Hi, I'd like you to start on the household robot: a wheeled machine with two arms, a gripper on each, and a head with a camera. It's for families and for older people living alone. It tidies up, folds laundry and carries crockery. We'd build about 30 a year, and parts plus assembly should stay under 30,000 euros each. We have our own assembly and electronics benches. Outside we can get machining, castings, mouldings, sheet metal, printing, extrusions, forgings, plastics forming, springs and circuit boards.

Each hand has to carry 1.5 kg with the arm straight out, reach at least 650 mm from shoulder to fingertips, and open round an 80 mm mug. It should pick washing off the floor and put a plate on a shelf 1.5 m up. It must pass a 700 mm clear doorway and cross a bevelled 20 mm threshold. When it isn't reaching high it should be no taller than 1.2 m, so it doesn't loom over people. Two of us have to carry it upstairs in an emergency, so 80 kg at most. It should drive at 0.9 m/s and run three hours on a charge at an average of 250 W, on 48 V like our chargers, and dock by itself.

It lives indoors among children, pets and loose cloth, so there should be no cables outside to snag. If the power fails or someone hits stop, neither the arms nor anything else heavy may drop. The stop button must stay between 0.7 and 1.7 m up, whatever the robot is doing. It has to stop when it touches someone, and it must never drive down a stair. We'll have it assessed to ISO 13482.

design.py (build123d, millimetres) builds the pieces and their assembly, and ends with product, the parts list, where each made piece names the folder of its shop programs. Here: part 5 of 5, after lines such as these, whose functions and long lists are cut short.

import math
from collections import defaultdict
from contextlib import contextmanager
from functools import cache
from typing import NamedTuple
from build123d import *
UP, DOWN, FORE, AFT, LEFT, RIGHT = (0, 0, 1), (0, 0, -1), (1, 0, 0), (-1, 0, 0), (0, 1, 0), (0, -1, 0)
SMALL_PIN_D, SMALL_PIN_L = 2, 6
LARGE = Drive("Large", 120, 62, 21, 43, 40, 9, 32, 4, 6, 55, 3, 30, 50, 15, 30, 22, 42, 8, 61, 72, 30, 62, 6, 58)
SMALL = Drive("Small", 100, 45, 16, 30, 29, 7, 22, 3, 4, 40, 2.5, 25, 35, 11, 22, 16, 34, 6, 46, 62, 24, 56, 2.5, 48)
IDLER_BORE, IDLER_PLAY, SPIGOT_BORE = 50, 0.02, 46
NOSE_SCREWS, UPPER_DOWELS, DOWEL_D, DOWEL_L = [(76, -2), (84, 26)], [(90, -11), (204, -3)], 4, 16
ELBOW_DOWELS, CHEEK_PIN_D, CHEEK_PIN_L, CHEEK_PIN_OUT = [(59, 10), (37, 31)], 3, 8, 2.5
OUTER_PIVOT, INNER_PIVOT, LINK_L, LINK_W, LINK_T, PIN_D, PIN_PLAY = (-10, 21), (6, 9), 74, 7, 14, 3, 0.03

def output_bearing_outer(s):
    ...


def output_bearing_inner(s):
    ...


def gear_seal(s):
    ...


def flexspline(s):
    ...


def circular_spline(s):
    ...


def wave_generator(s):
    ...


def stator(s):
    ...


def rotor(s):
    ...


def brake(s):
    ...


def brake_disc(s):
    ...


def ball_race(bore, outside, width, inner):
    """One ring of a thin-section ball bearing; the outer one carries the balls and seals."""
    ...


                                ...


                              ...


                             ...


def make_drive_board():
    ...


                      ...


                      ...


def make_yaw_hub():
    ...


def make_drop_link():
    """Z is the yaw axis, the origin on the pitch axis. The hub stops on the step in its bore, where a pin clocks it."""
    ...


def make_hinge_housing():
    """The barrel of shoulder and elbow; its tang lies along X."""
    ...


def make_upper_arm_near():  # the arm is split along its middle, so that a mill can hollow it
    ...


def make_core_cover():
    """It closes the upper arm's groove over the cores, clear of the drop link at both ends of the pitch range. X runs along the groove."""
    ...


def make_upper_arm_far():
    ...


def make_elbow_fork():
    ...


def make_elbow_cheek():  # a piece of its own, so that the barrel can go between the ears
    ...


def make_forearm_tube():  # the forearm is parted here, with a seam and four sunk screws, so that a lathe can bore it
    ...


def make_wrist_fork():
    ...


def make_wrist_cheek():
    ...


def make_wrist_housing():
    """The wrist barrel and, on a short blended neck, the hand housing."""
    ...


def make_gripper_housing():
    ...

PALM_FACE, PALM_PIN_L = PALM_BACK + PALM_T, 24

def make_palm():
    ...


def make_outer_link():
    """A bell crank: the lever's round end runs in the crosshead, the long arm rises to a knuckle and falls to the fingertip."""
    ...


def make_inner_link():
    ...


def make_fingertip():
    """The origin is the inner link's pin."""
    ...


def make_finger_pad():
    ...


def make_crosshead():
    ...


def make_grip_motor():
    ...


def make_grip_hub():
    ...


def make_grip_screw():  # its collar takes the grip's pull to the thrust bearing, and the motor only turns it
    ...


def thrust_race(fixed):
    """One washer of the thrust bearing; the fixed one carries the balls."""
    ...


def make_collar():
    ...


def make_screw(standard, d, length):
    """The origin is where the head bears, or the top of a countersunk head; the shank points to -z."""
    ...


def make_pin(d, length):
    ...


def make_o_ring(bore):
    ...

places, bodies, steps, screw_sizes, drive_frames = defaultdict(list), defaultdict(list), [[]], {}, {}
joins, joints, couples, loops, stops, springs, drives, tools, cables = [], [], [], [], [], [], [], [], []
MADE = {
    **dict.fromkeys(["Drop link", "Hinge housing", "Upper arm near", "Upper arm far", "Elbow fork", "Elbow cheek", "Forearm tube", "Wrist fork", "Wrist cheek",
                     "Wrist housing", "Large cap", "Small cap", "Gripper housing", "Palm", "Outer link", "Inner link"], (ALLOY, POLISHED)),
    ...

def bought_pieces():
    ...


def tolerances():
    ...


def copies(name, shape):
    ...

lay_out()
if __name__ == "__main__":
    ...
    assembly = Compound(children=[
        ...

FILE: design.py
        *copies("Drive board", make_drive_board()),  # Drive board
        *copies("Yaw hub", make_yaw_hub()),  # Yaw hub
        *copies("Small pin", make_pin(SMALL_PIN_D, SMALL_PIN_L)),  # Small pin
        *copies("Drop link", make_drop_link()),  # Drop link
        *copies("Collar", make_collar()),  # Collar
        *copies("Hinge housing", make_hinge_housing()),  # Hinge housing
        *copies("Upper arm near", make_upper_arm_near()),  # Upper arm near
        *copies("Core cover", make_core_cover()),  # Core cover
        *copies("Dowel", make_pin(DOWEL_D, DOWEL_L)),  # Dowel
        *copies("Large idler inner", ball_race(IDLER_BORE, LARGE.idler_d, LARGE.idler_w, True)),  # Large idler inner
        *copies("Large idler outer", ball_race(IDLER_BORE, LARGE.idler_d, LARGE.idler_w, False)),  # Large idler outer
        *copies("Upper arm far", make_upper_arm_far()),  # Upper arm far
        *copies("Large cap", make_large_cap()),  # Large cap
        *copies("Large O-ring", make_o_ring(LARGE.ring_d)),  # Large O-ring
        *copies("Elbow fork", make_elbow_fork()),  # Elbow fork
        *copies("Cheek pin", make_pin(CHEEK_PIN_D, CHEEK_PIN_L)),  # Cheek pin
        *copies("Elbow cheek", make_elbow_cheek()),  # Elbow cheek
        *copies("Forearm tube", make_forearm_tube()),  # Forearm tube
        *copies("Small stator", stator(SMALL)),  # Small stator
        *copies("Small rotor shaft", make_small_rotor_shaft()),  # Small rotor shaft
        *copies("Small rotor", rotor(SMALL)),  # Small rotor
        *copies("Small bearing plate", make_small_bearing_plate()),  # Small bearing plate
        *copies("Small output bearing outer", output_bearing_outer(SMALL)),  # Small output bearing outer
        *copies("Small gear seal", gear_seal(SMALL)),  # Small gear seal
        *copies("Small circular spline", circular_spline(SMALL)),  # Small circular spline
        *copies("Small output bearing inner", output_bearing_inner(SMALL)),  # Small output bearing inner
        *copies("Small flexspline", flexspline(SMALL)),  # Small flexspline
        *copies("Small wave generator", wave_generator(SMALL)),  # Small wave generator
        *copies("Small cable tube", make_small_cable_tube()),  # Small cable tube
        *copies("Small brake", brake(SMALL)),  # Small brake
        *copies("Small brake disc", brake_disc(SMALL)),  # Small brake disc
        *copies("Wrist fork", make_wrist_fork()),  # Wrist fork
        *copies("Wrist housing", make_wrist_housing()),  # Wrist housing
        *copies("Small cap", make_small_cap()),  # Small cap
        *copies("Small O-ring", make_o_ring(SMALL.ring_d)),  # Small O-ring
        *copies("Small idler inner", ball_race(IDLER_BORE, SMALL.idler_d, SMALL.idler_w, True)),  # Small idler inner
        *copies("Small idler outer", ball_race(IDLER_BORE, SMALL.idler_d, SMALL.idler_w, False)),  # Small idler outer
        *copies("Wrist cheek", make_wrist_cheek()),  # Wrist cheek
        *copies("Gripper housing", make_gripper_housing()),  # Gripper housing
        *copies("Palm", make_palm()),  # Palm
        *copies("Thrust bearing seat", thrust_race(True)),  # Thrust bearing seat
        *copies("Thrust bearing washer", thrust_race(False)),  # Thrust bearing washer
        *copies("Grip motor", make_grip_motor()),  # Grip motor
        *copies("Grip hub", make_grip_hub()),  # Grip hub
        *copies("Grip screw", make_grip_screw()),  # Grip screw
        *copies("Crosshead", make_crosshead()),  # Crosshead
        *copies("Palm pin", make_pin(PIN_D, PALM_PIN_L)),  # Palm pin
        *copies("Outer link", make_outer_link()),  # Outer link
        *copies("Inner link", make_inner_link()),  # Inner link
        *copies("Fingertip", make_fingertip()),  # Fingertip
        *copies("Finger pad", make_finger_pad()),  # Finger pad
        *copies("Tip pin", make_pin(PIN_D, 20)),  # Tip pin
        *copies("Button screw M3x6", make_screw("ISO7380", 3, 6)),  # Button screw M3x6
        *copies("Button screw M3x8", make_screw("ISO7380", 3, 8)),  # Button screw M3x8
        *copies("Button screw M4x12", make_screw("ISO7380", 4, 12)),  # Button screw M4x12
        *copies("Button screw M5x12", make_screw("ISO7380", 5, 12)),  # Button screw M5x12
        *copies("Button screw M5x45", make_screw("ISO7380", 5, 45)),  # Button screw M5x45
        *copies("Cap screw M2.5x25", make_screw("ISO4762", 2.5, 25)),  # Cap screw M2.5x25
        *copies("Cap screw M2x10", make_screw("ISO4762", 2, 10)),  # Cap screw M2x10
        *copies("Cap screw M2x8", make_screw("ISO4762", 2, 8)),  # Cap screw M2x8
        *copies("Cap screw M3x10", make_screw("ISO4762", 3, 10)),  # Cap screw M3x10
        *copies("Cap screw M3x12", make_screw("ISO4762", 3, 12)),  # Cap screw M3x12
        *copies("Cap screw M3x30", make_screw("ISO4762", 3, 30)),  # Cap screw M3x30
        *copies("Cap screw M3x8", make_screw("ISO4762", 3, 8)),  # Cap screw M3x8
        *copies("Cap screw M4x10", make_screw("ISO4762", 4, 10)),  # Cap screw M4x10
        *copies("Cap screw M4x12", make_screw("ISO4762", 4, 12)),  # Cap screw M4x12
        *copies("Cap screw M4x8", make_screw("ISO4762", 4, 8)),  # Cap screw M4x8
        *copies("Cap screw M5x12", make_screw("ISO4762", 5, 12)),  # Cap screw M5x12
        *copies("Cap screw M5x16", make_screw("ISO4762", 5, 16)),  # Cap screw M5x16
        *copies("Cap screw M5x25", make_screw("ISO4762", 5, 25)),  # Cap screw M5x25
        *copies("Cap screw M5x40", make_screw("ISO4762", 5, 40)),  # Cap screw M5x40
        *copies("Cap screw M6x16", make_screw("ISO4762", 6, 16)),  # Cap screw M6x16
        *copies("Sunk screw M2x4", make_screw("ISO10642", 2, 4)),  # Sunk screw M2x4
        *copies("Sunk screw M2x6", make_screw("ISO10642", 2, 6)),  # Sunk screw M2x6
        *copies("Sunk screw M3x10", make_screw("ISO10642", 3, 10)),  # Sunk screw M3x10
        *copies("Sunk screw M3x16", make_screw("ISO10642", 3, 16)),  # Sunk screw M3x16
        *copies("Sunk screw M3x8", make_screw("ISO10642", 3, 8)),  # Sunk screw M3x8
        *copies("Sunk screw M4x10", make_screw("ISO10642", 4, 10)),  # Sunk screw M4x10
        *copies("Sunk screw M4x12", make_screw("ISO10642", 4, 12)),  # Sunk screw M4x12
        *copies("Sunk screw M4x8", make_screw("ISO10642", 4, 8)),  # Sunk screw M4x8
        *copies("Sunk screw M5x16", make_screw("ISO10642", 5, 16)),  # Sunk screw M5x16
        *copies("Tapping screw 2.9x9.5", make_screw("TAPPING", 2.9, 9.5)),  # Tapping screw 2.9x9.5
    ])
    product = {
        "name": "Dual-arm household robot",
        "yearly": 30,
        "pieces": {**{name: {"folder": name.replace("Head plug", "Neck plug").lower().replace(" ", "_"), "material": material, "finish": finish}
                      for name, (material, finish) in MADE.items()}, **bought_pieces()},
        # Every thread in metal, the ball screw's lock nut too, is set with threadlocker, which the joins don't name
        "bodies": bodies, "joins": joins, "joints": joints, "couples": couples, "loops": loops, "stops": stops, "springs": springs,
        "drives": drives, "tools": tools, "order": steps[0], "tolerances": tolerances(),
        # 48 V, 30 A: the battery, which the main switch wakes; 4 mm2 to the power board and its fuses. The computer holds the drives together to 25 A.
        #   The dock charges it at 5 A through a fuse and a diode on the board, so the bare pads are dead off the dock.
        # 48 V behind two contactors in series, which close once the board's resistor has charged the drives' capacitors:
        #   wheel drive, 15 A fuse: two hub motors, each with its brake and encoder in one 6 mm cable;
        #   lift drive, 10 A fuse: motor, brake and encoder in one 6 mm cable; two limit switches and the ropes' two load cells on its 24 V output;
        #   each arm, 15 A fuse: a 7 mm trunk cable, then its bus from board to board, bolted to one pair of terminals on each. All of an arm's motors
        #   and brakes at their ratings take 11 A. Each drive board feeds its motor (4 A peak) and brake, and reads both rings of its absolute encoder;
        #   the last one feeds the grip motor. CAN runs from the computer to each arm, and to the wheel drive and on to the lift drive.
        #   What the drives give back in braking goes to the battery, or with the contactors open to the wheel drive's clamp.
        # 24 V, 2 A: neck converter, on the left trunk: the three neck servos, 1 A.
        # 12 V, 10 A: computer converter, ahead of the contactors: computer, safety relay, the contactors' coils, four floor sensors and two safety edges.
        # 5 V, 3 A: the computer's ports: two lidars, speaker, and by coax the camera, which carries microphone and lamp.
        # Where one cable alone reaches a part, it holds all its cores, and the coax returns by its screen
        # The stop button, a safety edge or a floor sensor opens both channels of the safety relay. The drives ramp down for 0.5 s; then both contactors
        #   drop, and the brakes of arms, lift and wheels close. The relay doesn't reset unless both mirror contacts have closed.
        #   A floor sensor trips it when it loses the floor; a nearer echo only slows the base, so that it can drive up to a worktop.
        #   The computer trips it too, when a motor's current strays from what pose, load and floor explain.
        # The base runs at full speed only with the column lowered, the arms drawn in and nobody near, at 0.15 m/s near people, and at 0.3 m/s otherwise.
        "cables": cables,
        "rolls": {"along": list(FORE), "wheels": [["right wheel", "Wheel-1"], ["left wheel", "Wheel-2"],
                                                  *([f"castor wheel {k}", f"Castor wheel-{k}"] for k in range(1, 5))]},
        "show": [
            {"move": {"roll": 250, "left shoulder pitch": 30, "left elbow": 45, "right grip": 6, "head tilt": 25}, "seconds": 1.5},
            {"move": {"lift": -150, "left shoulder yaw": -20, "left wrist pitch": -55, "left hand roll": 70, "right shoulder yaw": 15, "right shoulder pitch": 15,
                      "right elbow": 10, "right wrist pitch": -60, "neck foot": 35, "neck knee": -35, "head tilt": 40}, "seconds": 1.5},
            {"move": {"left grip": -6, "right grip": 0}, "seconds": 0.6},
            {"move": {"lift": 50, "left shoulder yaw": 30, "left shoulder pitch": 55, "left forearm roll": -60, "right shoulder yaw": -35, "right forearm roll": 60,
                      "right hand roll": -90, "head tilt": 10}, "seconds": 1.5},
            {"move": {name: 0 for name in ("roll", *(d["joint"] for d in drives if "wheel" not in d["joint"]))}, "seconds": 1.5},
        ],
        "spec": {"grams": 70000, "volts": 48, "watts": 250, "run_hours": 3, "size": [None, None, 1692]},
    }
